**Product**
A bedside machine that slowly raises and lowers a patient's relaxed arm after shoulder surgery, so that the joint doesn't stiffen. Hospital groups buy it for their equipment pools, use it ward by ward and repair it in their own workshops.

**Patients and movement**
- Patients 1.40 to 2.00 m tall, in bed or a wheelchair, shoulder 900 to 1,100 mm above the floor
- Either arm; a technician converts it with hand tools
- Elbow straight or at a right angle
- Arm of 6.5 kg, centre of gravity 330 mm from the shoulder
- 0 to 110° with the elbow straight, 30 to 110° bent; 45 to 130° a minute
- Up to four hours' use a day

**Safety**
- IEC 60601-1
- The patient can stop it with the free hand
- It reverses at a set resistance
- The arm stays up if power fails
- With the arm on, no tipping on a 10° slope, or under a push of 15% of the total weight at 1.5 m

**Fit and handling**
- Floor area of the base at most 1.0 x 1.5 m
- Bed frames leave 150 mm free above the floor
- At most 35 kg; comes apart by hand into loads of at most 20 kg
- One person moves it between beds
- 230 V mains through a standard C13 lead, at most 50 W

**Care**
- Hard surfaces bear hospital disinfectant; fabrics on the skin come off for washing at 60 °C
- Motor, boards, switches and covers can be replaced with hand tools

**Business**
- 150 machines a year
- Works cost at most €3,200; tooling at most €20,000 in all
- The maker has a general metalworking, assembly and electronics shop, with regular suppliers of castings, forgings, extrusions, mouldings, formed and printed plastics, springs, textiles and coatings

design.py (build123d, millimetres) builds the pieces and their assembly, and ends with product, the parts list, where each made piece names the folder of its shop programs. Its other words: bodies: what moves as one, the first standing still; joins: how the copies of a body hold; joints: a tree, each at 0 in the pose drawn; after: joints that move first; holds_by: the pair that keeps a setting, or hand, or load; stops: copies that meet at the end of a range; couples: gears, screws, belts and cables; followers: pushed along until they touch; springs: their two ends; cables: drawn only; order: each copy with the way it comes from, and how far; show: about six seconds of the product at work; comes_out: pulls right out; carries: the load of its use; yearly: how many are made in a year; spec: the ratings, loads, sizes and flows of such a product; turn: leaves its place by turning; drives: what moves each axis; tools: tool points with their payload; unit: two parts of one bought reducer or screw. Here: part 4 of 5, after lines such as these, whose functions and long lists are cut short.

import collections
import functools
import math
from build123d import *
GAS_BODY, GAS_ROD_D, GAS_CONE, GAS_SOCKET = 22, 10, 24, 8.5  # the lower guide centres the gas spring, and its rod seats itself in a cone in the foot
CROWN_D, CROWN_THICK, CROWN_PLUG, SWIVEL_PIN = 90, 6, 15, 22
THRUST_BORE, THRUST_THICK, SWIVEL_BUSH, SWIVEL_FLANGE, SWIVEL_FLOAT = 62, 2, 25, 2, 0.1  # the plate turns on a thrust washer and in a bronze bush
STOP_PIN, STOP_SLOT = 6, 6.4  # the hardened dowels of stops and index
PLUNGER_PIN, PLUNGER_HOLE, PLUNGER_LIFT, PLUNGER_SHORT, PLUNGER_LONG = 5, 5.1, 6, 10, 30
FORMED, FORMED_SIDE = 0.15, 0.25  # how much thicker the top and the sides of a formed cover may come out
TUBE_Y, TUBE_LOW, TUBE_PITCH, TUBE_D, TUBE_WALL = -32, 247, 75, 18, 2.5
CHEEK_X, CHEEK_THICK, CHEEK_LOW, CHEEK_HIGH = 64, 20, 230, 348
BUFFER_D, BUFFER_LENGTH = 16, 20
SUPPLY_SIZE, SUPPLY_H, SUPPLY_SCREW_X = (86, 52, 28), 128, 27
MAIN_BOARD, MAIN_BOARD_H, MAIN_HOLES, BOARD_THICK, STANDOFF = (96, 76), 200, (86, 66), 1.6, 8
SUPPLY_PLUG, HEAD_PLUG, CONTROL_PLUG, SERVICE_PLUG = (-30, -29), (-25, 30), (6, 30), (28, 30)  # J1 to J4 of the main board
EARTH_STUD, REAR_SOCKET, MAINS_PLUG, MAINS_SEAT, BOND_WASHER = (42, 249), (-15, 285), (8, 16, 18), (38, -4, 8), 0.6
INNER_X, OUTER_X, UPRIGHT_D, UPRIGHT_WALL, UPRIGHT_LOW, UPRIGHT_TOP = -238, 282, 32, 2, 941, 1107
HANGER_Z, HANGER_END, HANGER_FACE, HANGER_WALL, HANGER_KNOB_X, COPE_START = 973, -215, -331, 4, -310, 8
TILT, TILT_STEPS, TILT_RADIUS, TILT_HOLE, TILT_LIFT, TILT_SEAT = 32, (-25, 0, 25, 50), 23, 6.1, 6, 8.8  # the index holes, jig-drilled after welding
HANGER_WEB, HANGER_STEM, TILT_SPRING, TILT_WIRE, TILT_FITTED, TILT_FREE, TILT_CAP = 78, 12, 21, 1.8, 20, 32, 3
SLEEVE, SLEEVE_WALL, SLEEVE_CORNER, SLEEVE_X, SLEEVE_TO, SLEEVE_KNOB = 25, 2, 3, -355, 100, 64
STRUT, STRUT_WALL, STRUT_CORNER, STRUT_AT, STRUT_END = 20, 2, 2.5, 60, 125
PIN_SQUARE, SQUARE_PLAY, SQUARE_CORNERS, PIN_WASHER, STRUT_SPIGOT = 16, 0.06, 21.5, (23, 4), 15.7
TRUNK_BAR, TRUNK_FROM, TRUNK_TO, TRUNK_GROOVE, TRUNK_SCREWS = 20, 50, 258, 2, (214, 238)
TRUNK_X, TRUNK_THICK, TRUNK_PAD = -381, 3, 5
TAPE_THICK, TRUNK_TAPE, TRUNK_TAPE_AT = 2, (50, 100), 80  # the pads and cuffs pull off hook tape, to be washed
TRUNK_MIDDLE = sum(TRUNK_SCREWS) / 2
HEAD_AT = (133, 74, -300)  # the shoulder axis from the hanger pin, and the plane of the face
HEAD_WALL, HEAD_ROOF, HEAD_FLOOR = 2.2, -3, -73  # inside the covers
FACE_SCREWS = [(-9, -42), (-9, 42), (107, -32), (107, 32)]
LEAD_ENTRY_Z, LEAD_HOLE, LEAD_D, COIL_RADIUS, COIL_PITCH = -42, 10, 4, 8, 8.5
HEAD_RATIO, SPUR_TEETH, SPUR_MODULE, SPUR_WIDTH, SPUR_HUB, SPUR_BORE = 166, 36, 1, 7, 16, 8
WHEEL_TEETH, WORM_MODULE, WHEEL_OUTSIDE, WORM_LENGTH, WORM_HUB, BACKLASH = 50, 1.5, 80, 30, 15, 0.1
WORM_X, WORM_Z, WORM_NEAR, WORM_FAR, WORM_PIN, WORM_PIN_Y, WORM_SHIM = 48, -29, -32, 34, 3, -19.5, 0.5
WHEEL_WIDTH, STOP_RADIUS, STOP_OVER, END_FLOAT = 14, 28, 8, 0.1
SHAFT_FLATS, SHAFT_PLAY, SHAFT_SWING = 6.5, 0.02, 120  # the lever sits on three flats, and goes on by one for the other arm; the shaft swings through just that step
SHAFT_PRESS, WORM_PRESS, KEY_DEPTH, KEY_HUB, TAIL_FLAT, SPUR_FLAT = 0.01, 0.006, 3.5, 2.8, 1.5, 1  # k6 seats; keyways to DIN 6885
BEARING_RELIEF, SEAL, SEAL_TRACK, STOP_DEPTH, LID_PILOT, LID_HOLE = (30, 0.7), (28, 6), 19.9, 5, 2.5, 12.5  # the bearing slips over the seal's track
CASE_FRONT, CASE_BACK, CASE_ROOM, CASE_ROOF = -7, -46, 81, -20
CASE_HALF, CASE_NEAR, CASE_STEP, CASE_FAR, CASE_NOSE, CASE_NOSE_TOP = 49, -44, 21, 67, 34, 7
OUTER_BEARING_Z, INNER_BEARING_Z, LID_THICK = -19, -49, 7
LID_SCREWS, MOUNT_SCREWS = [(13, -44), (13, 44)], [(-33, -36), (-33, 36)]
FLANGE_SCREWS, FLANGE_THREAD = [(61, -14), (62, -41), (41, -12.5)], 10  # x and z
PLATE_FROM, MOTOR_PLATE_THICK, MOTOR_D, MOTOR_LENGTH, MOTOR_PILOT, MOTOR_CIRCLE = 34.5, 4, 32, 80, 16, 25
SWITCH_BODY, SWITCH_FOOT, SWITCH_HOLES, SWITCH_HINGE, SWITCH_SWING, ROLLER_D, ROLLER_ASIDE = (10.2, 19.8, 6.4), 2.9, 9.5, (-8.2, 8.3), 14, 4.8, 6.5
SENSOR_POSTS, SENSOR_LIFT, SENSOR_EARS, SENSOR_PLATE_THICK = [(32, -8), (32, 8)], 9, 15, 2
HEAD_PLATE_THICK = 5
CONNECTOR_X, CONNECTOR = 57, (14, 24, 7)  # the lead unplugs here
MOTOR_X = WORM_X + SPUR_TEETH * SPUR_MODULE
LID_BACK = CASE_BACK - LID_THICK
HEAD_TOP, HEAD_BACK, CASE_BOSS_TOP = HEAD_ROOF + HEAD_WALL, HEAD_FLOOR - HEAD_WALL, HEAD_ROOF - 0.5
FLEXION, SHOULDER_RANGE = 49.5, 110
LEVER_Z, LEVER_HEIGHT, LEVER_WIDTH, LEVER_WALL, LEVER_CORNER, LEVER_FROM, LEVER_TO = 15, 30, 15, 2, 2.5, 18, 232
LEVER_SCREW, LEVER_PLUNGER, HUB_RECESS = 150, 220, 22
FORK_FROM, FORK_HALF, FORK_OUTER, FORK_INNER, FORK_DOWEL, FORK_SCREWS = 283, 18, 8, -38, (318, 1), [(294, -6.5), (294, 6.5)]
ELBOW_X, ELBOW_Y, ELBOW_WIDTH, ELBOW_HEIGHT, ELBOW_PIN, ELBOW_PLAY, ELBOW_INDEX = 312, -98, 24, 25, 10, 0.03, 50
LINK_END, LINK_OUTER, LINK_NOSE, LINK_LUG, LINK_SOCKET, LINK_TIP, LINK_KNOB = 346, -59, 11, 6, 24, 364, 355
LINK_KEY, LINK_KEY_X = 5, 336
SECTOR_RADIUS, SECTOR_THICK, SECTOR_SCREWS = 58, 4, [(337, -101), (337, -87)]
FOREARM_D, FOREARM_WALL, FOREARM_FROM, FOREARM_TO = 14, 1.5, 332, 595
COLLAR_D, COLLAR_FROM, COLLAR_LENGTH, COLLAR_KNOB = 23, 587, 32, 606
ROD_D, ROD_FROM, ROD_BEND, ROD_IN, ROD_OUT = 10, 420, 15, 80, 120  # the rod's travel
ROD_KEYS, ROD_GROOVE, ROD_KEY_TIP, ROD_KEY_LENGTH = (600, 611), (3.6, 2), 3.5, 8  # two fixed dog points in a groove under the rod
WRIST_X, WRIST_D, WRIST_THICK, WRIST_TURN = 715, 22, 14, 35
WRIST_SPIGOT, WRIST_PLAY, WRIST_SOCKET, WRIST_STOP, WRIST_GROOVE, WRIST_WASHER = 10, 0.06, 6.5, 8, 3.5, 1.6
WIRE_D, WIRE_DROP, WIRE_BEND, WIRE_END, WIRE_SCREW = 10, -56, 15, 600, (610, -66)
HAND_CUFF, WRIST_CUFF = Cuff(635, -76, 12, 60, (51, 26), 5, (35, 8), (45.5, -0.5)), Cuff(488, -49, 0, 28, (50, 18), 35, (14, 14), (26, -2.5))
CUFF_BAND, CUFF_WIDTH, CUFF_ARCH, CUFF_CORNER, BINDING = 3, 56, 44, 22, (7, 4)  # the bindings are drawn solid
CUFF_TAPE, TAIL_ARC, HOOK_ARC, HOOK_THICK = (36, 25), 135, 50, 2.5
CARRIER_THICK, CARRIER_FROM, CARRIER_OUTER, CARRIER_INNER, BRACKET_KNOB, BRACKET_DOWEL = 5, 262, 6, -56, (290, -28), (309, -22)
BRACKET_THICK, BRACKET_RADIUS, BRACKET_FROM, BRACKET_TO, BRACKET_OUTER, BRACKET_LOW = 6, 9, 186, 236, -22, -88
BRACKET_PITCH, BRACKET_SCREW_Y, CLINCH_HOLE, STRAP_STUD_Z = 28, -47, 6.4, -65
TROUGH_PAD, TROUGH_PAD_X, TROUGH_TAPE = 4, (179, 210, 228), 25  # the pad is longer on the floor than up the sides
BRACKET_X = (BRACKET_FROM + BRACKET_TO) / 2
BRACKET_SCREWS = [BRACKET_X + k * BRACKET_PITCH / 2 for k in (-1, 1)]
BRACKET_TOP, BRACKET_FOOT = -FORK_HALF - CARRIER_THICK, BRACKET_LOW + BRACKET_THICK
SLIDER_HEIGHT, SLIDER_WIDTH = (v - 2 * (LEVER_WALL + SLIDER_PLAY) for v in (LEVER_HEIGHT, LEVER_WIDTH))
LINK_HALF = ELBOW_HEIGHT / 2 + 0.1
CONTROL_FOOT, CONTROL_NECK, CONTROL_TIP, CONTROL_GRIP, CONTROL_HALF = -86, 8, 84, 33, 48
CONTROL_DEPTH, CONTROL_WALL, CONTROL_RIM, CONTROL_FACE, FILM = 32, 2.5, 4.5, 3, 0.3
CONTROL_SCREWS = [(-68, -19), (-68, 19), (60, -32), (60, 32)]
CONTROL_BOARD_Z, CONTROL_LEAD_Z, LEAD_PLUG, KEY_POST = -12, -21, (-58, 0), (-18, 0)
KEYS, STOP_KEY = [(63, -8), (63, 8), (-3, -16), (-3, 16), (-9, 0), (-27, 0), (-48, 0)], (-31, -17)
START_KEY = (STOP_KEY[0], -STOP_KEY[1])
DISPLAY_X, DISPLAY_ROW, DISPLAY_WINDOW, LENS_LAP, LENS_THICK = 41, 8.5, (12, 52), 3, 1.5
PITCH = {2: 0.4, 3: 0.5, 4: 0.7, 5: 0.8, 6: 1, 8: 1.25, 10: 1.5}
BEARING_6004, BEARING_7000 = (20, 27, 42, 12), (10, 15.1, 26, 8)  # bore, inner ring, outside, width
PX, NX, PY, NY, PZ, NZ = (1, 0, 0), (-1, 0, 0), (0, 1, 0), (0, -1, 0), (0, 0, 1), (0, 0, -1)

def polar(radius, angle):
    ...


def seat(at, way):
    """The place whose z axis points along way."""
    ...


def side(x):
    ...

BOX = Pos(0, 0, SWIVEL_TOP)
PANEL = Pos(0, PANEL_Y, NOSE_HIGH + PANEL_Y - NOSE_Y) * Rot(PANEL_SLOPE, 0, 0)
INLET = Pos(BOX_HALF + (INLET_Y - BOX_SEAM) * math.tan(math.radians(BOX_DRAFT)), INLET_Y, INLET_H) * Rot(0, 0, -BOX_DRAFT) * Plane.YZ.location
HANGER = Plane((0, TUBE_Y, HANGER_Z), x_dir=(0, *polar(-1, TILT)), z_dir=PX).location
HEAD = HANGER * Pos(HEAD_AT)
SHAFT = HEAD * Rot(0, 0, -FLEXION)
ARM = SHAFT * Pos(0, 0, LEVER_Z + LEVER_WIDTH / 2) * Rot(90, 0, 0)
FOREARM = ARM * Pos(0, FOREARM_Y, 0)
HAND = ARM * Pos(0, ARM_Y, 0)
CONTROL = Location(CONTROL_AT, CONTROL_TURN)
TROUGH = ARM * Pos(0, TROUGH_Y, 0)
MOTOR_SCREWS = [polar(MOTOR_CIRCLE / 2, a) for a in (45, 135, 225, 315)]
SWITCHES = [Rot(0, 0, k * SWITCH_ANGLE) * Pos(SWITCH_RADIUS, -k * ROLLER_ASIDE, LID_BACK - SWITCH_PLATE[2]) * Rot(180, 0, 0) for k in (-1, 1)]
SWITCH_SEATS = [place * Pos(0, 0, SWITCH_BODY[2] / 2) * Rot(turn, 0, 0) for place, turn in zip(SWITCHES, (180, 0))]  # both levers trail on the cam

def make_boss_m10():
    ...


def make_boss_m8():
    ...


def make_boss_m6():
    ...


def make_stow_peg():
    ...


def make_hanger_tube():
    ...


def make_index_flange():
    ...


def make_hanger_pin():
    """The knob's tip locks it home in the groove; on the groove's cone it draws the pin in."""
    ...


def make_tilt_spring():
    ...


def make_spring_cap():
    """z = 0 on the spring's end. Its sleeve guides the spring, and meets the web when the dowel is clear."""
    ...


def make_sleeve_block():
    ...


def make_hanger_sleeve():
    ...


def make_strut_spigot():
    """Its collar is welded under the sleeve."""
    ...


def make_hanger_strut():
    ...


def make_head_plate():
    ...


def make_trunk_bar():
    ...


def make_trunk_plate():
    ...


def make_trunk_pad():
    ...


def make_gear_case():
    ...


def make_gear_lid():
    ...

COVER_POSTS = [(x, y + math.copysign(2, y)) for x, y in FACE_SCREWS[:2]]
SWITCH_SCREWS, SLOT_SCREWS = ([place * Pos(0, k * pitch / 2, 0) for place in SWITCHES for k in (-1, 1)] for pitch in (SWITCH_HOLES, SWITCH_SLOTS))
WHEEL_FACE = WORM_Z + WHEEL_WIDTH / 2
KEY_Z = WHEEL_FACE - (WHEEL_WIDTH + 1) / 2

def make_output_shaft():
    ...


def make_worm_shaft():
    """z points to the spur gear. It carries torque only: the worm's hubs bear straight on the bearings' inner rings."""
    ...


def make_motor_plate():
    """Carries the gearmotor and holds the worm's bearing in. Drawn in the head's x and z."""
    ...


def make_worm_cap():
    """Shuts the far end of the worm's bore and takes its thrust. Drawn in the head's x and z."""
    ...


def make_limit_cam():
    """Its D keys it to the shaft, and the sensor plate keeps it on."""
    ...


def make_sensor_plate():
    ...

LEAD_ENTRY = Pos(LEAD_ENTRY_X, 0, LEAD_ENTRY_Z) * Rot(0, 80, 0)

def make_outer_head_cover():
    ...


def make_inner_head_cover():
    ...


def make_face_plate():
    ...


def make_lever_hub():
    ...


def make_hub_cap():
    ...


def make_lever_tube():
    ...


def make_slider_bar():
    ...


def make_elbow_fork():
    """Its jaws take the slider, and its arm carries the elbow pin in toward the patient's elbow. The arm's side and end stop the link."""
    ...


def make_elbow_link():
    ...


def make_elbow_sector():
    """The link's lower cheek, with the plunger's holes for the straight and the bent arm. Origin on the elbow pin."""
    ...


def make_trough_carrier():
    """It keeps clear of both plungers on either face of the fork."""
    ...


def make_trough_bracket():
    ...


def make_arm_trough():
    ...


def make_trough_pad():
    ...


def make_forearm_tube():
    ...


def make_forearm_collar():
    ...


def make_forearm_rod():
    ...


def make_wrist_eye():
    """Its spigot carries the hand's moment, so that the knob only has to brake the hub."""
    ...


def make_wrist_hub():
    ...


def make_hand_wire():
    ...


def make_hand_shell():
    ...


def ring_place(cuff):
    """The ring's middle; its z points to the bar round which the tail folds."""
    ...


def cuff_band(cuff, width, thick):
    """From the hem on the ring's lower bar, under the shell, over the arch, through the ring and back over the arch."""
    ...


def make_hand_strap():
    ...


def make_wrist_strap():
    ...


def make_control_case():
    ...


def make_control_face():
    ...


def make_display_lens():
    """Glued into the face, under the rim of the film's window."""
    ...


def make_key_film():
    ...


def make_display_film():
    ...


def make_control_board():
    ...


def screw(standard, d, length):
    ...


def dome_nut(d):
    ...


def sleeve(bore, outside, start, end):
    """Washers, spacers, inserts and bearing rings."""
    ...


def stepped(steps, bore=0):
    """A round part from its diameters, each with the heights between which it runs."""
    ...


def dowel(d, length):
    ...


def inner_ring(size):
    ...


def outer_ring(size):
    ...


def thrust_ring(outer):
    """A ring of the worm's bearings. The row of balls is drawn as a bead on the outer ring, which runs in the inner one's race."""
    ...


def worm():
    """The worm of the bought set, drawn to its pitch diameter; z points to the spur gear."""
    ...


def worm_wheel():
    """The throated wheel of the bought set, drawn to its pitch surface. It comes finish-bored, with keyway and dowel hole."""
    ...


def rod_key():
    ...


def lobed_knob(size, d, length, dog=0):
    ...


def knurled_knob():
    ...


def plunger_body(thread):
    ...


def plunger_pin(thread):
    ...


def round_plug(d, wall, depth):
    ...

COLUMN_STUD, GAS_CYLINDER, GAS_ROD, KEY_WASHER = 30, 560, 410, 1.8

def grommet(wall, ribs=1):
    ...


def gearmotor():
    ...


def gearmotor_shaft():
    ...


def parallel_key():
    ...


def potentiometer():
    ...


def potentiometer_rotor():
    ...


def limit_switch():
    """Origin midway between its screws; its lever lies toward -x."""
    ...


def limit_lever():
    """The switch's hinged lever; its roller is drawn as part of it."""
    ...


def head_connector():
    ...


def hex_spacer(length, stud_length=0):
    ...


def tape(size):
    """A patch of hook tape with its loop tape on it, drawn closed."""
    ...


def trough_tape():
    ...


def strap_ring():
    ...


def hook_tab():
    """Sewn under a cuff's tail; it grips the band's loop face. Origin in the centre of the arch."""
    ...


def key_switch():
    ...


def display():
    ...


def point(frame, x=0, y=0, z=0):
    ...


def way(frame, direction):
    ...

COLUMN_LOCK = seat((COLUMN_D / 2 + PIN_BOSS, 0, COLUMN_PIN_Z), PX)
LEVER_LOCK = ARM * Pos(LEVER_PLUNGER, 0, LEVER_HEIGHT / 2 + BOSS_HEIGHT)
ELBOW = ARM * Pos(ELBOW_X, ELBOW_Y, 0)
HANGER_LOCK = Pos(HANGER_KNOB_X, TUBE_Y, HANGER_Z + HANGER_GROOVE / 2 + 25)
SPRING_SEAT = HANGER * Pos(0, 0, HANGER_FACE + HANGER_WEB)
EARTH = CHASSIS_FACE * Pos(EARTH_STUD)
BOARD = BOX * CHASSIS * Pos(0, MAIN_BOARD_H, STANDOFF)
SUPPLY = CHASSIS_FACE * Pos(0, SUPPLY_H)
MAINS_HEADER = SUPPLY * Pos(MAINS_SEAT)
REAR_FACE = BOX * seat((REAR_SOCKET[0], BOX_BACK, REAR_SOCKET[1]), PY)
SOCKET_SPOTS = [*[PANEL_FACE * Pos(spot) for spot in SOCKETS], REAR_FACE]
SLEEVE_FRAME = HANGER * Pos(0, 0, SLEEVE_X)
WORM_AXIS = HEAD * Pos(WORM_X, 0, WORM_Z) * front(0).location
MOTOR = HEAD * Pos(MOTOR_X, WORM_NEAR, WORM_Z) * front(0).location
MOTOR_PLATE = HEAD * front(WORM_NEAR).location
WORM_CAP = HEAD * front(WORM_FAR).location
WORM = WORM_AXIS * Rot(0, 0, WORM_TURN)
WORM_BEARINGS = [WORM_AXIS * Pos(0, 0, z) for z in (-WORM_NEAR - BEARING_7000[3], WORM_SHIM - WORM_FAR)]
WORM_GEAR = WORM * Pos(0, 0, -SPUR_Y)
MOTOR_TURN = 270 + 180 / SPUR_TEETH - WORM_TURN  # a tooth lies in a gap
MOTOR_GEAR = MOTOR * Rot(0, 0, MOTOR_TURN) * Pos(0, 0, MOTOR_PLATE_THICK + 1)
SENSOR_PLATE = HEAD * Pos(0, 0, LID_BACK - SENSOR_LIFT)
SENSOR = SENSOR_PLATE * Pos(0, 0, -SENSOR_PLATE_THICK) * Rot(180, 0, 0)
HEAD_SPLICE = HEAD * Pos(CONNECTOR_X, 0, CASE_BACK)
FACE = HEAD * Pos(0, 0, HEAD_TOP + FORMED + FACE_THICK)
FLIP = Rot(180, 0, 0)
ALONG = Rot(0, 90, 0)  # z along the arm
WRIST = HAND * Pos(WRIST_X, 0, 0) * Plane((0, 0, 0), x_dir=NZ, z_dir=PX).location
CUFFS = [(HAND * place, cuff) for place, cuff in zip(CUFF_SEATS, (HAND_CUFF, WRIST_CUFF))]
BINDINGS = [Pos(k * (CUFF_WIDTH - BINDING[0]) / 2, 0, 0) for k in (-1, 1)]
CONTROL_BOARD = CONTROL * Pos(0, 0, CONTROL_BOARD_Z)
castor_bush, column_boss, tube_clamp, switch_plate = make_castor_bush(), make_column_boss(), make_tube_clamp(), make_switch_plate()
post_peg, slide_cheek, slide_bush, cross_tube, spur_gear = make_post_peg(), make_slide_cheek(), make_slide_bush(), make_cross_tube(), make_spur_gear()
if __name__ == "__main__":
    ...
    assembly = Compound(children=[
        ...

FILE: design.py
        seat((OUTER_X, TUBE_Y + UPRIGHT_D / 2, HANGER_Z), PY) * make_stow_peg(),  # Stow peg-1
        seat((OUTER_X, TUBE_Y - UPRIGHT_D / 2, HANGER_Z), NY) * knurled_knob(),  # Peg knob-1
        Pos(0, TUBE_Y, HANGER_Z) * side(HANGER_FACE).location * make_hanger_tube(),  # Hanger tube-1
        seat((HANGER_END, TUBE_Y, HANGER_Z), PX) * round_plug(UPRIGHT_D, HANGER_WALL, 10),  # Hanger cap-1
        HANGER * Pos(0, 0, HANGER_FACE) * make_index_flange(),  # Index flange-1
        Pos(HANGER_KNOB_X, TUBE_Y, HANGER_Z + UPRIGHT_D / 2) * make_boss_m8(),  # Boss M8-1
        HANGER_LOCK * lobed_knob(42, 8, 25, 3),  # Hanger knob-1
        SPRING_SEAT * make_tilt_spring(),  # Tilt spring-1
        SPRING_SEAT * Pos(0, 0, TILT_FITTED) * make_spring_cap(),  # Spring cap-1
        SPRING_SEAT * Pos(0, 0, TILT_FITTED + TILT_CAP) * screw("ISO7380", 6, 30),  # Spring screw-1

        HANGER * Pos(0, 0, HANGER_FACE) * make_hanger_pin(),  # Hanger pin-1
        HANGER * Pos(TILT_RADIUS, 0, HANGER_FACE - TILT_SEAT) * dowel(STOP_PIN, 14),  # Index dowel-1
        HANGER * Pos(-TILT_RADIUS, 0, HANGER_FACE - TILT_SEAT) * dowel(STOP_PIN, 20),  # Tilt stop-1
        SLEEVE_FRAME * make_sleeve_block(),  # Sleeve block-1
        SLEEVE_FRAME * Pos(0, 0, -SLEEVE / 2) * sleeve(8.4, PIN_WASHER[0], -PIN_WASHER[1], 0),  # Pin washer-1
        SLEEVE_FRAME * Pos(0, 0, -SLEEVE / 2 - PIN_WASHER[1]) * FLIP * screw("ISO7380", 8, 16),  # Pin screw-1
        SLEEVE_FRAME * make_hanger_sleeve(),  # Hanger sleeve-1
        SLEEVE_FRAME * Pos(STRUT_AT, 0, 0) * make_strut_spigot(),  # Strut spigot-1
        SLEEVE_FRAME * Pos(STRUT_AT, 0, 0) * make_hanger_strut(),  # Hanger strut-1
        SLEEVE_FRAME * Pos(STRUT_AT, HEAD_AT[1], -STRUT / 2) * FLIP * screw("ISO7380", 6, 16),  # Strut screw-1
        HEAD * Pos(0, 0, LID_BACK) * make_head_plate(),  # Head plate-1
        SLEEVE_FRAME * seat((SLEEVE_KNOB, -SLEEVE / 2, 0), NY) * make_boss_m6(),  # Boss M6-1
        SLEEVE_FRAME * seat((SLEEVE_KNOB, TRUNK_GROOVE - TRUNK_BAR / 2 - 20, 0), NY) * lobed_knob(32, 6, 20, 3),  # Trunk knob-1
        SLEEVE_FRAME * make_trunk_bar(),  # Trunk bar-1
        SLEEVE_FRAME * make_trunk_plate(),  # Trunk plate-1
        *[SLEEVE_FRAME * seat((x, -TRUNK_BAR / 2 - TRUNK_THICK, 0), NY) * screw("ISO7380", 5, 12) for x in TRUNK_SCREWS],  # Trunk screw

        HANGER * Pos(TRUNK_MIDDLE, TRUNK_TAPE_AT, TRUNK_X - TRUNK_THICK) * tape(TRUNK_TAPE),  # Trunk tape-1
        HANGER * Pos(0, 0, TRUNK_X - TRUNK_THICK - TAPE_THICK) * make_trunk_pad(),  # Trunk pad-1

        HEAD * make_gear_case(),  # Gear case-1
        HEAD * make_gear_lid(),  # Gear lid-1
        *[HEAD * Pos(x, y, LID_BACK) * FLIP * screw("ISO4762", 4, 16) for x, y in LID_SCREWS],  # Lid screw
        *[HEAD * Pos(x, y, LID_BACK - HEAD_PLATE_THICK) * FLIP * screw("ISO7380", 6, 25) for x, y in MOUNT_SCREWS],  # Mount screw
        *[HEAD * Pos(0, 0, z) * outer_ring(BEARING_6004) for z in (OUTER_BEARING_Z, INNER_BEARING_Z)],  # Shaft bearing
        *[HEAD * Pos(0, 0, z) * inner_ring(BEARING_6004) for z in (OUTER_BEARING_Z, INNER_BEARING_Z)],  # Shaft bearing ring
        HEAD * sleeve(SEAL_TRACK, SEAL[0], CASE_NOSE_TOP - SEAL[1], CASE_NOSE_TOP),  # Lip seal-1
        SHAFT * make_output_shaft(),  # Output shaft-1
        SHAFT * Pos(0, 0, KEY_Z) * parallel_key(),  # Key-1
        SHAFT * Pos(0, 0, WORM_Z) * worm_wheel(),  # Worm wheel-1
        SHAFT * Pos(*polar(STOP_RADIUS, 180 + SHAFT_SWING / 2), WHEEL_FACE - 10) * dowel(STOP_PIN, 16),  # Stop dowel-1
        WORM * make_worm_shaft(),  # Worm shaft-1
        WORM * worm(),  # Worm-1
        WORM * seat((-7, 0, -WORM_PIN_Y), PX) * dowel(WORM_PIN, 14),  # Worm pin-1
        *[place * thrust_ring(True) for place in WORM_BEARINGS],  # Worm bearing
        *[place * thrust_ring(False) for place in WORM_BEARINGS],  # Worm bearing ring
        WORM_AXIS * sleeve(18, 25, -WORM_FAR, WORM_SHIM - WORM_FAR),  # Worm shim-1
        WORM_CAP * make_worm_cap(),  # Worm cap-1
        *[WORM_CAP * Pos(x, z, -MOTOR_PLATE_THICK) * FLIP * screw("ISO7380", 4, 12) for x, z in FLANGE_SCREWS],  # Worm cap screw
        MOTOR_PLATE * make_motor_plate(),  # Motor plate-1
        *[MOTOR_PLATE * Pos(x, z, MOTOR_PLATE_THICK) * screw("ISO10642", 4, 12) for x, z in FLANGE_SCREWS],  # Plate screw
        MOTOR * gearmotor(),  # Gearmotor-1
        MOTOR * Rot(0, 0, MOTOR_TURN) * gearmotor_shaft(),  # Gearmotor shaft-1
        *[MOTOR * Pos(x, y, MOTOR_PLATE_THICK) * screw("ISO10642", 3, 8) for x, y in MOTOR_SCREWS],  # Motor screw
        *[place * spur_gear for place in (WORM_GEAR, MOTOR_GEAR)],  # Spur gear
        *[place * seat((SPUR_BORE / 2 - SPUR_FLAT + 5, 0, 1.5 * SPUR_WIDTH), PX) * screw("ISO4026", 4, 5) for place in (WORM_GEAR, MOTOR_GEAR)],  # Set screw
        SHAFT * Pos(0, 0, LID_BACK - 1) * make_limit_cam(),  # Limit cam-1
        *[HEAD * place * switch_plate for place in SWITCHES],  # Switch plate
        *[HEAD * place * screw("ISO7380", 3, 6) for place in SLOT_SCREWS],  # Slot screw
        *[HEAD * place * limit_switch() for place in SWITCH_SEATS],  # Limit switch
        *[HEAD * place * limit_lever() for place in SWITCH_SEATS],  # Limit lever
        *[HEAD * place * Pos(0, 0, SWITCH_BODY[2]) * screw("ISO4762", 2, 8) for place in SWITCH_SCREWS],  # Switch screw
        *[HEAD * Pos(x, y, LID_BACK) * sleeve(3.2, 6, -SENSOR_LIFT, 0) for x, y in SENSOR_POSTS],  # Sensor spacer
        SENSOR_PLATE * make_sensor_plate(),  # Sensor plate-1
        *[SENSOR * Pos(x, y) * screw("ISO7380", 3, 16) for x, y in SENSOR_POSTS],  # Sensor screw
        SENSOR * potentiometer(),  # Potentiometer-1
        SENSOR * Rot(0, 0, FLEXION) * potentiometer_rotor(),  # Potentiometer rotor-1
        *[SENSOR * Pos(0, k * SENSOR_EARS, 2) * screw("ISO7380", 3, 5) for k in (-1, 1)],  # Ear screw
        *[HEAD * Pos(x, y, LID_BACK) * FLIP * hex_spacer(LID_BACK - HEAD_FLOOR, 6) for x, y in COVER_POSTS],  # Cover post
        *[HEAD * Pos(x, y, HEAD_FLOOR) * hex_spacer(HEAD_ROOF - HEAD_FLOOR) for x, y in FACE_SCREWS[2:]],  # Cover tie
        HEAD_SPLICE * head_connector(),  # Head connector-1
        HEAD * make_outer_head_cover(),  # Outer head cover-1
        HEAD * make_inner_head_cover(),  # Inner head cover-1
        FACE * make_face_plate(),  # Face plate-1
        *[FACE * Pos(spot) * screw("ISO7380", 3, 8) for spot in FACE_SCREWS],  # M3 screw
        *[HEAD * Pos(x, y, HEAD_BACK - FORMED) * FLIP * screw("ISO7380", 3, 8) for x, y in [*COVER_POSTS, *FACE_SCREWS[2:]]],  # M3 screw
        HEAD * LEAD_ENTRY * grommet(HEAD_WALL),  # Head grommet-1

        SHAFT * Pos(0, 0, LEVER_Z + LEVER_WIDTH / 2) * make_lever_hub(),  # Lever hub-1
        SHAFT * Pos(0, 0, LEVER_Z + LEVER_WIDTH - 3) * make_hub_cap(),  # Hub cap-1
        SHAFT * Pos(0, 0, LEVER_Z + LEVER_WIDTH + 1) * screw("ISO7380", 6, 16),  # Hub screw-1
        ARM * make_lever_tube(),  # Lever tube-1
        ARM * Pos(LEVER_PLUNGER, 0, LEVER_HEIGHT / 2) * make_boss_m10(),  # Boss M10-1
        ARM * seat((LEVER_SCREW, LEVER_WIDTH / 2, 0), PY) * screw("ISO7380", 4, 6),  # Lever stop-1
        *[place * plunger_body(PLUNGER_SHORT) for place in (LEVER_LOCK, COLUMN_LOCK)],  # Short plunger
        *[place * plunger_pin(PLUNGER_SHORT) for place in (LEVER_LOCK, COLUMN_LOCK)],  # Short plunger pin
        ARM * make_slider_bar(),  # Slider bar-1
        ARM * make_elbow_fork(),  # Elbow fork-1
        ARM * Pos(*FORK_DOWEL, -FORK_HALF) * dowel(STOP_PIN, 2 * FORK_HALF),  # Fork dowel-1
        *[ARM * seat((x, SLIDER_WIDTH / 2, z), PY) * screw("ISO10642", 4, 20) for x, z in FORK_SCREWS],  # Fork screw
        ELBOW * Pos(0, 0, -LINK_HALF - SECTOR_THICK) * dowel(ELBOW_PIN, 35),  # Elbow pin-1
        ARM * Pos(0, 0, -FORK_HALF) * make_trough_carrier(),  # Trough carrier-1
        ARM * Pos(*BRACKET_DOWEL, -FORK_HALF - CARRIER_THICK / 2 - 8) * dowel(4, 16),  # Bracket dowel-1
        ARM * Pos(*BRACKET_KNOB, FORK_HALF) * lobed_knob(32, 6, 45),  # Bracket knob-1
        ARM * make_trough_bracket(),  # Trough bracket-1
        *[ARM * Pos(x, BRACKET_SCREW_Y, BRACKET_TOP - BRACKET_THICK) * FLIP * stepped([(CLINCH_HOLE, -0.9, 0), (8.7, 0, 2)], 5) for x in BRACKET_SCREWS],  # Clinch nut
        *[ARM * Pos(x, BRACKET_SCREW_Y, -FORK_HALF) * screw("ISO7380", 5, 16) for x in BRACKET_SCREWS],  # Bracket screw
        ARM * seat((BRACKET_X, BRACKET_OUTER - BRACKET_THICK, STRAP_STUD_Z), NY) * screw("ISO7380", 5, 12),  # Strap stud-1
        ARM * seat((BRACKET_X, BRACKET_OUTER, STRAP_STUD_Z), PY) * dome_nut(5),  # Dome nut-1
        TROUGH * make_arm_trough(),  # Arm trough-1
        TROUGH * trough_tape(),  # Trough tape-1
        TROUGH * make_trough_pad(),  # Trough pad-1
        *[TROUGH * Pos(x, 0, BRACKET_FOOT) * FLIP * sleeve(4, 5, -6, 0) for x in BRACKET_SCREWS],  # Insert
        *[TROUGH * Pos(x, 0, BRACKET_LOW) * FLIP * screw("ISO7380", 4, 12) for x in BRACKET_SCREWS],  # Trough screw
        ARM * make_elbow_link(),  # Elbow link-1
        ELBOW * Pos(0, 0, -LINK_HALF) * make_elbow_sector(),  # Elbow sector-1
        *[ARM * Pos(x, y, -LINK_HALF - SECTOR_THICK) * FLIP * screw("ISO7380", 5, 12) for x, y in SECTOR_SCREWS],  # Sector screw
        FOREARM * Pos(LINK_KEY_X, 0, -12) * dowel(LINK_KEY, 24),  # Link key-1
        FOREARM * Pos(LINK_KNOB, 0, FOREARM_D / 2 + 8.5) * lobed_knob(26, 6, 10, 1.5),  # Link knob-1
        FOREARM * make_forearm_tube(),  # Forearm tube-1
        FOREARM * Pos(COLLAR_FROM, 0, 0) * ALONG * make_forearm_collar(),  # Forearm collar-1
        FOREARM * seat((COLLAR_KNOB, ROD_D / 2 + 12, 0), PY) * lobed_knob(32, 6, 12, 1.5),  # Forearm knob-1
        *[FOREARM * seat((x, 0, ROD_GROOVE[1] - ROD_D / 2 - 0.2), NZ) * rod_key() for x in ROD_KEYS],  # Rod key
        FOREARM * make_forearm_rod(),  # Forearm rod-1
        WRIST * Rot(0, 0, 180) * make_wrist_eye(),  # Wrist eye-1
        WRIST * Pos(0, -WRIST_STOP, 0) * dowel(3, 10),  # Wrist stop-1
        WRIST * Pos(0, 0, WRIST_THICK) * Rot(0, 0, 90) * make_wrist_hub(),  # Wrist hub-1
        WRIST * Pos(0, 0, 1.5 * WRIST_THICK) * sleeve(6.4, 18, 0, WRIST_WASHER),  # Wrist washer-1
        WRIST * Pos(0, 0, 1.5 * WRIST_THICK + WRIST_WASHER) * lobed_knob(32, 6, 10),  # Wrist knob-1
        HAND * make_hand_wire(),  # Hand wire-1
        HAND * make_hand_shell(),  # Hand shell-1
        HAND * Pos(WIRE_SCREW[0], 0, WIRE_SCREW[1]) * FLIP * screw("ISO7380", 4, 16),  # Shell screw-1
        *[place * Pos(0, 0, TAPE_THICK) * tape(CUFF_TAPE) for place, _ in CUFFS],  # Cuff tape
        CUFFS[0][0] * make_hand_strap(),  # Hand strap-1
        CUFFS[1][0] * make_wrist_strap(),  # Wrist strap-1
        *[CUFFS[0][0] * edge * cuff_band(HAND_CUFF, *BINDING) for edge in BINDINGS],  # Hand binding
        *[CUFFS[1][0] * edge * cuff_band(WRIST_CUFF, *BINDING) for edge in BINDINGS],  # Wrist binding
        *[place * Pos(0, 0, cuff.arch) * hook_tab() for place, cuff in CUFFS],  # Hook tab
        *[place * ring_place(cuff) * strap_ring() for place, cuff in CUFFS],  # Strap ring

        CONTROL * make_control_case(),  # Control case-1
        CONTROL * make_control_face(),  # Control face-1
        CONTROL * make_key_film(),  # Key film-1
        CONTROL * make_display_film(),  # Display film-1
        CONTROL * make_display_lens(),  # Display lens-1
        CONTROL_BOARD * Pos(0, 0, -BOARD_THICK) * make_control_board(),  # Control board-1
        *[CONTROL_BOARD * Pos(spot) * key_switch() for spot in [*KEYS, START_KEY]],  # Control key
        CONTROL_BOARD * Pos(STOP_KEY) * key_switch(),  # Stop key-1
        CONTROL_BOARD * Pos(DISPLAY_X, 0) * display(),  # Display-1
        *[CONTROL_BOARD * Pos(x, y, -BOARD_THICK - 3) * FLIP * screw("TAPPING", 2.9, 13) for x, y in CONTROL_SCREWS],  # Control screw
        CONTROL * seat((CONTROL_FOOT, 0, CONTROL_LEAD_Z), NX) * grommet(CONTROL_WALL, 7),  # Control grommet-1
    ])


# ================================================================ the product
STEEL, STAINLESS, ALUMINIUM, SHEET_ALUMINIUM, ACETAL = "mild steel S235", "stainless steel 304", "aluminium 6061-T6", "aluminium 5052-H32", "acetal (POM)"
WHITE, TEAL, BRIGHT, BLACK = "white paint", "#169c94", "chrome", "black plastic"
MADE = {
    (STEEL, WHITE): ["Long leg", "Short leg", "Front long leg", "Front short leg", "Castor bush", "Deck", "Column foot", "Column tube", "Column boss", "Pin boss"],
    (STEEL, "zinc steel"): ["Clamp bridge", "Motor plate", "Worm cap", "Switch plate", "Sensor plate"],
    (STEEL, BRIGHT): ["Column crown"],
    ("structural steel S355", BRIGHT): ["Inner column", "Cross tube", "Forearm tube", "Forearm collar", "Forearm rod", "Wrist eye", "Wrist hub", "Hand wire"],
    ("brass C260", "brass"): ["Clamp shoe"],
    ("phosphor bronze", "bronze"): ["Swivel bush"],
    (STAINLESS, BRIGHT): ["Boss M10", "Boss M8", "Boss M6", "Index boss", "Swivel plate", "Swivel cap", "Post peg", "Swivel shield", "Inner upright", "Outer upright",
                          "Hanger tube", "Index flange", "Hanger pin", "Sleeve block", "Hanger sleeve", "Strut spigot", "Hanger strut", "Head plate", "Trunk plate", "Lever hub",
                          "Hub cap", "Lever tube", "Spring cap", "Elbow sector", "Trough carrier"],
    ("spring steel", "steel"): ["Tilt spring"],
    (ALUMINIUM, "aluminium"): ["Left post", "Right post", "Knob block", "Slide cheek", "Tube clamp", "Trunk bar", "Gear case", "Gear lid", "Slider bar", "Elbow fork",
                               "Elbow link"],
    (ALUMINIUM, "#38383a paint"): ["Stow peg"],
    (SHEET_ALUMINIUM, "aluminium"): ["Trough bracket"],
    (SHEET_ALUMINIUM, TEAL + " paint"): ["Socket panel", "Face plate"],
    ("galvanised steel DX51D", "zinc steel"): ["Chassis"],
    ("alloy steel 42CrMo4", "steel"): ["Output shaft"],
    ("steel C45", "steel"): ["Worm shaft", "Spur gear"],
    (ACETAL, "white plastic"): ["Upper guide", "Lower guide", "Limit cam"],
    ("PTFE", BLACK): ["Slide bush"],  # carbon-filled
    ("ABS V0", "white plastic"): ["Front cover", "Back cover", "Outer head cover", "Inner head cover"],
    ("PA12", WHITE): ["Arm trough", "Hand shell", "Control face"],  # tumbled, and sealed with a two-pack lacquer that bears disinfectants
    ("PA12", "black paint"): ["Control case"],
    ("PVC", "#62bdb4 plastic"): ["Key film", "Display film"],  # soft vinyl of E 150 MPa, since polyester that is thin enough can't be formed
    ("acrylic", "clear"): ["Display lens"],
    ("fabric", TEAL + " fabric"): ["Trunk pad", "Trough pad"],  # polyester spacer fabric, washable at 60 C
    ("fabric", "#b4b6b4 fabric"): ["Hand strap", "Wrist strap"],  # the same, with a loop face
    ("fabric", "black fabric"): ["Holster strap"],  # elastic webbing: flat over the empty holster, an eighth longer over the control
    ("FR4", "green plastic"): ["Main board", "Control board"],
}
STANDARD = {
    "Foot screw": "ISO4762 M8x20", "Guide screw": "TAPPING 2.9x9.5", "Swivel stop": "ISO4762 M5x10", "Swivel screw": "ISO4762 M5x16", "Bridge screw": "ISO10642 M4x16",
    "Cheek screw": "ISO7380 M5x35", "Waist screw": "ISO7380 M3x8",
    "Chassis screw": "ISO7380 M5x10", "Stand off": "STANDOFF M3x8", "Earth stud": "STUD M4x12", "Earth nut": "ISO4032 M4", "Short M3 screw": "ISO7380 M3x6",
    "Cover screw": "ISO7380 M4x12", "M3 screw": "ISO7380 M3x8", "M3 nut": "ISO4032 M3", "Upright screw": "ISO7380 M6x40", "Upright nut": "DIN1587 M6",
    "Pin screw": "ISO7380 M8x16", "Strut screw": "ISO7380 M6x16", "Trunk screw": "ISO7380 M5x12",
    "Lid screw": "ISO4762 M4x16", "Mount screw": "ISO7380 M6x25",
    "Shaft bearing": "BEARING 6004", "Shaft bearing ring": "BEARING 6004", "Worm cap screw": "ISO7380 M4x12", "Peg screw": "ISO7380 M8x20", "Spring screw": "ISO7380 M6x30",
    "Plate screw": "ISO10642 M4x12", "Motor screw": "ISO10642 M3x8", "Set screw": "ISO4026 M4x5", "Switch screw": "ISO4762 M2x8", "Slot screw": "ISO7380 M3x6",
    "Sensor screw": "ISO7380 M3x16", "Ear screw": "ISO7380 M3x5", "Hub screw": "ISO7380 M6x16", "Lever stop": "ISO7380 M4x6", "Fork screw": "ISO10642 M4x20",
    "Elbow pin": "ISO2338 10x35", "Fork dowel": "ISO2338 6x36", "Link key": "ISO2338 5x24", "Bracket dowel": "ISO2338 4x16", "Sector screw": "ISO7380 M5x12",
    "Clinch nut": "CLINCH M5", "Bracket screw": "ISO7380 M5x16", "Strap stud": "ISO7380 M5x12", "Dome nut": "DIN1587 M5", "Insert": "INSERT M4x6",
    "Trough screw": "ISO7380 M4x12", "Shell screw": "ISO7380 M4x16", "Control screw": "TAPPING 2.9x13",
}


def thread(male, d, start, end, at=(0, 0), pitch=None):
    return {"male": male, "d": d, "pitch": pitch or PITCH[d], "from": [*at, start], "to": [*at, end]}


def unit(name, finish, material, grams, *threads):
    return {"bought": name, "finish": finish, "material": material, "grams": grams, **({"threads": list(threads)} if threads else {})}


def knob(kind, d, length, dog, grams):
    return unit(f"{kind} with steel stud M{d}x{length}" + " and thrust tip" * bool(dog), "#303032 plastic", "steel", grams, thread(True, d, 0, dog - length))


CASTOR, GAS_SPRING = "swivel castor 50 mm with total brake, stem M10x20", f"gas spring {GAS_ROD_D}/{GAS_BODY}, stroke 350, 170 N, M8 on the cylinder, spigot 8 on the rod"
GEARMOTOR = f"DC gear motor 32 mm, brushed, 24 V 0.4 A, 3000 rpm, {HEAD_RATIO}:1, 2.3 N m, with Hall encoder"
POTENTIOMETER = "hollow-shaft potentiometer 10 k, 340 degrees"
HEAD_LEAD_PLUG, REAR_LEAD_PLUG = (f"circular cable plug M16, {poles} poles, 5 A, keyed, screw lock" for poles in (8, 7))
MICROSWITCH = "subminiature microswitch 20 x 10 x 6.4 with hinged roller lever, break contact, trips 14.5 from its screws, 30 V 3 A"
WORM_BEARING = "angular contact ball bearing 7000-B-2RS, 10 x 26 x 8, 40 degrees, C0 2.6 kN"
WORM_SET = (f"worm reducer gear set {WHEEL_TEETH}:1, module {WORM_MODULE}, centres {WORM_X}, 60 N m in synthetic gear grease: "
            "hardened and ground worm, throated wheel of CuSn12Ni")
PLUNGERS = {n: f"index plunger M10x{n}, pin 5 x 6, spring inside" for n in (PLUNGER_SHORT, PLUNGER_LONG)}
UNITS = {
    "Castor fork": unit(CASTOR, "zinc steel", "steel", 130, thread(True, 10, 0, 20)),
    "Castor wheel": unit(CASTOR, "black rubber", "TPU", 45),
    "Leg plug": unit("ribbed tube plug 50 x 25", "#606062 plastic", "LDPE", 7),
    "Tube plug": unit("ribbed tube plug 18, chromed", BRIGHT, "ABS", 2),
    "Upright cap": unit("ribbed tube plug 32, chromed", BRIGHT, "ABS", 5),
    "Hanger cap": unit("ribbed tube plug 32", BLACK, "LDPE", 5),
    "Key screw": unit("hexagon head screw with dog point DIN 561 M10x20", "zinc steel", "steel", 17, thread(True, 10, 0, -15)),
    "Key washer": unit("spring lock washer DIN 128 A 10", "zinc steel", "steel", 2),
    "Gas spring": unit(GAS_SPRING, "black paint", "steel", 500, thread(True, 8, 0, 9)),
    "Gas spring rod": unit(GAS_SPRING, BRIGHT, "steel", 255),
    "Thrust washer": unit(f"thrust washer {THRUST_BORE} x {CROWN_D} x {THRUST_THICK}, steel-backed, PTFE-lined", "steel", "steel", 50),
    "Upright spacer": unit("spacer sleeve 6.4 x 10 x 4", "steel", "stainless steel 304", 1.5),
    "Pin washer": unit("clamping washer DIN 6340 8.4 x 23 x 4, hardened", "zinc steel", "steel", 11),
    "Column knob": knob("three-arm knob 80", 10, COLUMN_STUD, 0, 75),
    "Wing knob": knob("wing knob 30", 6, 40, 0, 18),
    "Peg knob": knob("knurled knob 20", 6, 12, 0, 8),
    "Slide knob": knob("lobed knob 42", 8, 20, 3, 30),
    "Hanger knob": knob("lobed knob 42", 8, 25, 3, 32),
    "Post knob": knob("lobed knob 32", 6, 20, 0, 15),
    "Trunk knob": knob("lobed knob 32", 6, 20, 3, 15),
    "Bracket knob": knob("lobed knob 32", 6, 45, 0, 20),
    "Link knob": knob("lobed knob 26", 6, 10, 1.5, 10),
    "Forearm knob": knob("lobed knob 32", 6, 12, 1.5, 13),
    "Wrist knob": knob("lobed knob 32", 6, 10, 0, 13),
    "Wrist washer": unit("large washer ISO 7093 6.4 x 18 x 1.6", "steel", "stainless steel 304", 3),
    "Rod key": unit("set screw with dog point ISO 4028 M5x8", "steel", "steel", 1, thread(True, 5, ROD_KEY_LENGTH, 2.5)),
    "Long plunger": unit(PLUNGERS[PLUNGER_LONG], "steel", "steel", 18, thread(True, 10, 0, -PLUNGER_LONG)),
    "Long plunger pin": unit(PLUNGERS[PLUNGER_LONG], "#303032 plastic", "steel", 12),
    "Short plunger": unit(PLUNGERS[PLUNGER_SHORT], "steel", "steel", 9, thread(True, 10, 0, -PLUNGER_SHORT)),
    "Short plunger pin": unit(PLUNGERS[PLUNGER_SHORT], "#303032 plastic", "steel", 9),
    "Buffer": unit("rubber buffer 16 x 20 with stud M5", "black rubber", "steel", 8, thread(True, 5, 0, -8)),
    "Power supply": unit("enclosed medical power supply 100-240 V to 24 V 45 W", "aluminium", "aluminium", 170,
                         *[thread(False, 3, 0, 6, (k * SUPPLY_SCREW_X, 0)) for k in (-1, 1)]),
    "Earth washer": unit("toothed lock washer DIN 6798 A M4", "zinc steel", "steel", 0.2),
    "Bond washer": unit("toothed lock washer DIN 6798 A M5", "zinc steel", "steel", 0.3),
    "Mains plug": unit("crimp plug, 2 poles, 250 V 7 A, keyed and latched", "white plastic", "PA6 V0", 2),
    "Earth terminal": unit("crimp ring terminal M4, 1.5 mm2", "nickel", "copper", 0.8),
    "Mains inlet": unit("IEC 60320 C14 inlet 250 V with two-pole switch, two 5 x 20 fuses and filter", BLACK, "PA6 V0", 75),
    "Socket": unit("circular panel socket M16, 8 poles, 5 A, keyed", "nickel", "brass", 14, thread(True, 16, 0, -14, pitch=0.75)),
    "Rear socket": unit("circular panel socket M16, 7 poles, 5 A, keyed", "nickel", "brass", 14, thread(True, 16, 0, -14, pitch=0.75)),
    "Socket nut": unit("panel nut M16x0.75", "nickel", "brass", 3, thread(False, 16, 0, 3, pitch=0.75)),
    "Head plug": unit(HEAD_LEAD_PLUG, "nickel", "brass", 22),
    "Head plug boot": unit(HEAD_LEAD_PLUG, "black rubber", "rubber", 4),
    "Rear plug": unit(REAR_LEAD_PLUG, "nickel", "brass", 22),
    "Rear plug boot": unit(REAR_LEAD_PLUG, "black rubber", "rubber", 4),
    "Head connector": unit("wire-to-wire connector, 8 poles, 3 A, keyed and latched, on a self-adhesive base", "white plastic", "PA6 V0", 3),
    "Head grommet": unit("strain relief grommet 10 for cable 4", "black rubber", "rubber", 1),
    "Control grommet": unit("strain relief grommet 10 with ribbed bend protector, for cable 4", "black rubber", "rubber", 3),
    "Worm": unit(WORM_SET, "steel", "steel", 65),
    "Worm wheel": unit(WORM_SET, "bronze", "phosphor bronze", 520),
    "Worm bearing": unit(WORM_BEARING, "steel", "steel", 14),
    "Worm bearing ring": unit(WORM_BEARING, "steel", "steel", 6),
    "Worm shim": unit("shim ring DIN 988 18 x 25 x 0.5, picked to take up the end float", "steel", "steel", 1),
    "Lip seal": unit("radial shaft seal 20 x 28 x 6", "black rubber", "rubber NBR", 4),
    "Key": unit("parallel key DIN 6885 B 6 x 6 x 14", "steel", "steel", 4),
    **{name: unit(f"hardened dowel pin ISO 8734 {d} m6 x {length}", "steel", "steel", round(d * d * length / 162, 1)) for name, d, length in (
        ("Index dowel", STOP_PIN, 14), ("Tilt stop", STOP_PIN, 20), ("Stop dowel", STOP_PIN, 16), ("Wrist stop", 3, 10),
        ("Worm pin", WORM_PIN, 14))},
    "Gearmotor": unit(GEARMOTOR, "steel", "steel", 290, *[thread(False, 3, 0, -6, spot) for spot in MOTOR_SCREWS]),
    "Gearmotor shaft": unit(GEARMOTOR, "steel", "steel", 12),
    "Potentiometer": unit(POTENTIOMETER, "blue plastic", "PBT-GF30", 6),
    "Potentiometer rotor": unit(POTENTIOMETER, "white plastic", "acetal (POM)", 1),
    "Limit switch": unit(MICROSWITCH, BLACK, "PBT-GF30", 2),
    "Limit lever": unit(MICROSWITCH, "steel", "stainless steel 304", 0.2),
    "Sensor spacer": unit(f"spacer sleeve 3.2 x 6 x {SENSOR_LIFT}", "brass", "brass", 1),
    "Cover post": unit("hexagon spacer M3 x 20, male and female", "brass", "brass", 4, thread(True, 3, 0, -6), thread(False, 3, 20, 12)),
    "Cover tie": unit("hexagon spacer M3 x 70, female", "brass", "brass", 14, thread(False, 3, 0, 8), thread(False, 3, 70, 62)),
    "Strap ring": unit("rectangular webbing ring 57 x 11", "steel", "stainless steel 304", 8),
    **{name: unit(f"hook and loop tape {width} wide, self-adhesive hook and sew-on loop", "#b4b6b4 fabric", "fabric", grams) for name, width, grams in (
        ("Trunk tape", TRUNK_TAPE[0], 4), ("Trough tape", TROUGH_TAPE, 3), ("Cuff tape", CUFF_TAPE[1], 1))},
    "Hook tab": unit("hook tape 38 wide, sew-on", "#b4b6b4 fabric", "fabric", 1),
    **{name: unit("knitted edge binding 16 wide, folded, sew-on", TEAL + " fabric", "fabric", 2) for name in ("Hand binding", "Wrist binding")},
    "Control key": unit("tactile switch 6 x 6 with round cap, 1.6 N, 24 V 50 mA", "white plastic", "PA6", 1),
    "Stop key": unit("push switch 6 x 6 with round cap, break contact, 1.6 N, 30 V 100 mA", "#d8452e plastic", "PA6", 1),
    "Display": unit("LCD module 2 x 16 characters, I2C, 5 V 2 mA", "#22261c plastic", "glass", 14),
}


def each(piece, *numbers):
    return [f"{piece}-{n}" for n in numbers]


def ones(*pieces):
    return [f"{piece}-1" for piece in pieces]


def put(copies, direction=None, travel=30, **more):
    return {"put": [copies] if isinstance(copies, str) else copies, **({"from": list(direction), "travel": travel} if direction else {}), **more}


def group(name, *steps):
    return {"group": name, "steps": list(steps)}


def joined(how, host, *copies):
    return [[copy, host, how] for copy in copies]


def plunger_joint(name, on, place):
    return {"name": name, "type": "slide", "on": on, "moves": name, "at": point(place), "axis": way(place, PZ), "range": [0, PLUNGER_LIFT]}


HX, HY, HZ, HX_, HY_, HZ_ = (way(HEAD, d) for d in (PX, PY, PZ, NX, NY, NZ))
AX, AY, AZ, AX_, AY_, AZ_ = (way(ARM, d) for d in (PX, PY, PZ, NX, NY, NZ))
CZ, CZ_ = way(CONTROL, PZ), way(CONTROL, NZ)
LIMITS = ("upper limit", "lower limit")
LEG_NAMES = ones("Long leg", "Short leg", "Front long leg", "Front short leg")
KNOB_CLEAR, KNOB_OUT = 900, 3960  # the turns that lift the hanger knob's tip out of its groove, and its stud out of the boss
BUFFER_X = CHEEK_X + CHEEK_THICK / 2 + BUFFER_LENGTH
SLIDE_RANGE = [BUFFER_X + UPRIGHT_D / 2 - OUTER_X, -BUFFER_X - UPRIGHT_D / 2 - INNER_X]


def via(body, frame, at, direction):
    """A point of a cable, with the way that it runs there."""
    return [body, point(frame, *at), way(frame, direction)]


def coiled(body, *path):
    """The turns of a coiled lead round a smooth line."""
    line = Edge.make_spline([Vector(p) for p in path])
    count, points = round(4 * line.length / COIL_PITCH), []
    across = (line % 0).cross(Vector(PZ))
    for k in range(count + 1):
        along = line % (k / count)
        across = (across - along * across.dot(along)).normalized()
        out = across.rotate(Axis((0, 0, 0), along), 90 * k)
        heading = (along.cross(out) * COIL_RADIUS + along * COIL_PITCH / math.tau).normalized()
        points.append([body, [round(v, 2) for v in line @ (k / count) + out * COIL_RADIUS], [round(v, 3) for v in heading]])
    return points


def cable(d, finish, *through):
    return {"d": d, "finish": finish, "through": list(through)}


WORLD = Location()
INLET_BACK, SOCKET_BACK, TERMINAL = -30, -14, (SUPPLY_SIZE[0] / 2 - 5, 14)
BOARD_TOP = BOARD * Pos(0, 0, BOARD_THICK)

# Rails and drivers
#   Mains 100-240 V, 0.5 A: inlet with two fuses T 1 A, two-pole switch and filter; brown and blue, doubly insulated, to a keyed plug on the supply.
#     Green-yellow goes to the chassis stud. Toothed washers and bare threads bond both posts to the chassis, and bare threads the cheeks to the posts.
#     Each lead from a cover has a service loop, so that it is plugged with the cover held 150 off.
#   24 V, 1.9 A: supply to J1 of the main board, fuse 1 A. It feeds relay K1, and through K1 and the switch Q2 in series the bridge DRV8870.
#     Q2 turns on 12 ms after K1 has closed, and charges the bridge's capacitor with 0.4 A. The controller reads both back, and won't start if either has stuck.
#     The motor draws 0.4 A at 40 N m; the bridge limits it to 0.54 A, which is 55 N m. The controller reverses at the lower force that is set.
#   5 V, 0.1 A: regulator on the main board, for both controllers, the watchdog, the display, the Hall encoder and the potentiometer.
#   Motor, encoder, potentiometer and both limit switches: J2, left socket, coiled lead 8 x 0.14 mm2, connector in the head.
#     The right socket is in parallel, but for the wiper: its own input tells the controller that the machine is set up for a right arm.
#     Each limit switch breaks one of the motor's leads; a diode across it, on the main board, lets the motor run back only.
#   Hand control (5 V, serial line, stop loop of 24 V behind a 50 mA fuse): J3, rear socket with its own key, coiled lead of 7 cores.
#     K1 holds itself through the stop key. That key, an unplugged lead, the controller or its watchdog drop it and Q2, and only the start key's own contact pulls it in again.
#   Middle socket: serial service line, J4.
CABLES = [
    *[cable(2.8, f"{colour} plastic", via("box", BOX * INLET, (k * 7, -22, INLET_BACK), NZ), via("box", BOX, (-5, -54 + 1.5 * k, 160), NX),
            via("box", BOX, (-42, -54 + 1.5 * k, 128), NZ), via("box", BOX, (-5, -54 + 1.5 * k, 98), PX), via("box", BOX, (32, -42 + 1.5 * k, 116 + 3 * k), (0.5, 1, 0.6)),
            via("box", MAINS_HEADER, (0, k * 4, MAINS_PLUG[2]), NZ)) for k, colour in ((-1, "brown"), (1, "blue"))],
    cable(2.4, "#9bc11e plastic", via("box", BOX * INLET, (0, 10, INLET_BACK), NZ), via("box", BOX, (-10, -58, 174), NX), via("box", BOX, (-62, -58, 198), PZ),
          via("box", BOX, (-25, -56, 222), PX), via("box", BOX, (8, -20, 226), PY), via("box", BOX, (12, 4, 242), (0.5, 0.5, 1)), via("box", EARTH, (-16, 0, 3), PX)),
    *[cable(2, f"{colour} plastic", via("box", SUPPLY, (-TERMINAL[0], k * 5 + 8, TERMINAL[1]), PZ),
            via("box", BOARD_TOP, (SUPPLY_PLUG[0] - k * 2, SUPPLY_PLUG[1], 0), NZ)) for k, colour in ((-1, "red"), (1, "black"))],
    cable(5, "grey plastic", via("box", BOARD_TOP, HEAD_PLUG, PZ), via("box", BOX, (-32, -12, 262), PZ), via("box", BOX, (-28, -10, 320), PZ),
          via("box", BOX, (15, 6, 385), PZ), via("box", BOX, (-10, 6, 418), NX), via("box", BOX, (-42, -6, 385), (0, -0.5, -1)),
          via("box", SOCKET_SPOTS[0], (0, -2, SOCKET_BACK), PZ)),
    cable(4, "grey plastic", via("box", SOCKET_SPOTS[0], (0, 3, SOCKET_BACK), NZ), via("box", BOX * PANEL, (0, 10, -44), PX),
          via("box", SOCKET_SPOTS[2], (0, 0, SOCKET_BACK), PZ)),
    cable(3, "grey plastic", via("box", BOARD_TOP, SERVICE_PLUG, PZ), via("box", BOX, (28, -12, 262), PZ), via("box", BOX, (44, 0, 340), PZ),
          via("box", BOX, (44, 4, 400), PZ), via("box", BOX, (30, -4, 420), NX), via("box", BOX, (18, -10, 370), NZ), via("box", BOX, (6, -26, 352), NY),
          via("box", SOCKET_SPOTS[1], (0, -2, SOCKET_BACK), PZ)),
    cable(4, "grey plastic", via("box", BOARD_TOP, CONTROL_PLUG, PZ), via("box", BOX, (2, -12, 258), PZ), via("box", BOX, (26, 2, 305), PZ),
          via("box", BOX, (10, -2, 330), NX), via("box", BOX, (-12, -14, 305), NZ), via("box", REAR_FACE, (0, 0, SOCKET_BACK), PZ)),
    cable(LEAD_D, "black rubber", via("box", SOCKET_SPOTS[0], (0, 0, 46), PZ), via("box", WORLD, (-95, -92, 1212), NX),
          via("box", WORLD, (-160, -67, 1160), (-0.3, 0, -1)),
          *coiled("head", (-172, -64, 1108), (-191, -62, 1082), (-219, -62, 1008), (-251, -62, 924), (-277, -62, 860),
                  *[point(HEAD, *p) for p in ((-8, 36, 13), (53, 28, 12), (108, 26, 11), (146, 14, -4), (160, 4, -24))]),
          via("head", HEAD * LEAD_ENTRY, (0, 0, 9), NZ), via("head", HEAD * LEAD_ENTRY, (0, 0, -6), NZ), via("head", HEAD, (MOTOR_X + 12, 0, CASE_BACK - 4), NX),
          via("head", HEAD_SPLICE, (CONNECTOR[0] / 2, 0, -4), NX)),
    cable(2.5, "red plastic", via("head", HEAD_SPLICE, (0, CONNECTOR[1] / 2, -4), PY), via("head", HEAD, (MOTOR_X, 39, -51), PX),
          via("head", HEAD, (106, 43, -40), PZ), via("head", MOTOR, (MOTOR_D / 2 - 3, 0, 3.5 - MOTOR_LENGTH), NX)),
    *[cable(1.2, f"{colour} plastic", via("head", HEAD_SPLICE, (0, y, -CONNECTOR[2]), NZ), via("head", HEAD, (42, y, -67), NX), via("head", SENSOR, (15, -y, 2.5), NX))
      for y, colour in ((-2.5, "red"), (0, "white"), (2.5, "black"))],
    *[cable(1.2, "grey plastic", via("head", HEAD_SPLICE, (tag / 4, k * 7, -CONNECTOR[2]), NZ), via("head", HEAD, (48 + tag / 4, k * 22, -60), (-1, k, 0)),
            via("head", HEAD, (24, k * 37, -60 + tag / 8), NX), via("head", HEAD * place, (SWITCH_FOOT + 2.6, tag, SWITCH_BODY[2] / 2), NX))
      for k, place in zip((-1, 1), SWITCHES) for tag in (-8, 8)],
    cable(LEAD_D, "black rubber", via("box", REAR_FACE, (0, 0, 46), PZ), via("box", WORLD, (-70, 115, 985), (-0.5, 0, -1)),
          via("stand", WORLD, (-250, 80, 720), (-1, -0.3, -0.4)),
          *coiled("stand", (-400, -10, 680), (-480, -130, 680), (-540, -260, 700)),
          via("stand", CONTROL, (CONTROL_FOOT - 200, 20, CONTROL_LEAD_Z - 20), PX), via("stand", CONTROL, (CONTROL_FOOT - 50, 0, CONTROL_LEAD_Z), PX),
          via("stand", CONTROL, (CONTROL_FOOT + 8, 0, CONTROL_LEAD_Z), PX), via("stand", CONTROL_BOARD, (*LEAD_PLUG, -BOARD_THICK), (1, 0, 1))),
]

product = {
    "name": "Bedside shoulder passive motion machine",
    "yearly": 150,
    "pieces": {
        **{name: {"folder": name.lower().replace(" ", "_"), "material": material, "finish": finish} for (material, finish),
           names in MADE.items() for name in names},
        **{name: {"bought": size} for name, size in STANDARD.items()},
        **UNITS,
    },
    "bodies": {
        "stand": ones("Deck"),  # with the castors, drawn braked, and the hand control, which the patient holds on its lead
        "riser": [*ones("Inner column", "Lower guide", "Column crown", "Gas spring", "Thrust washer", "Swivel cap", "Swivel stop"), *each("Swivel screw", 1, 2, 3),
                  *each("Guide screw", 1, 2)],
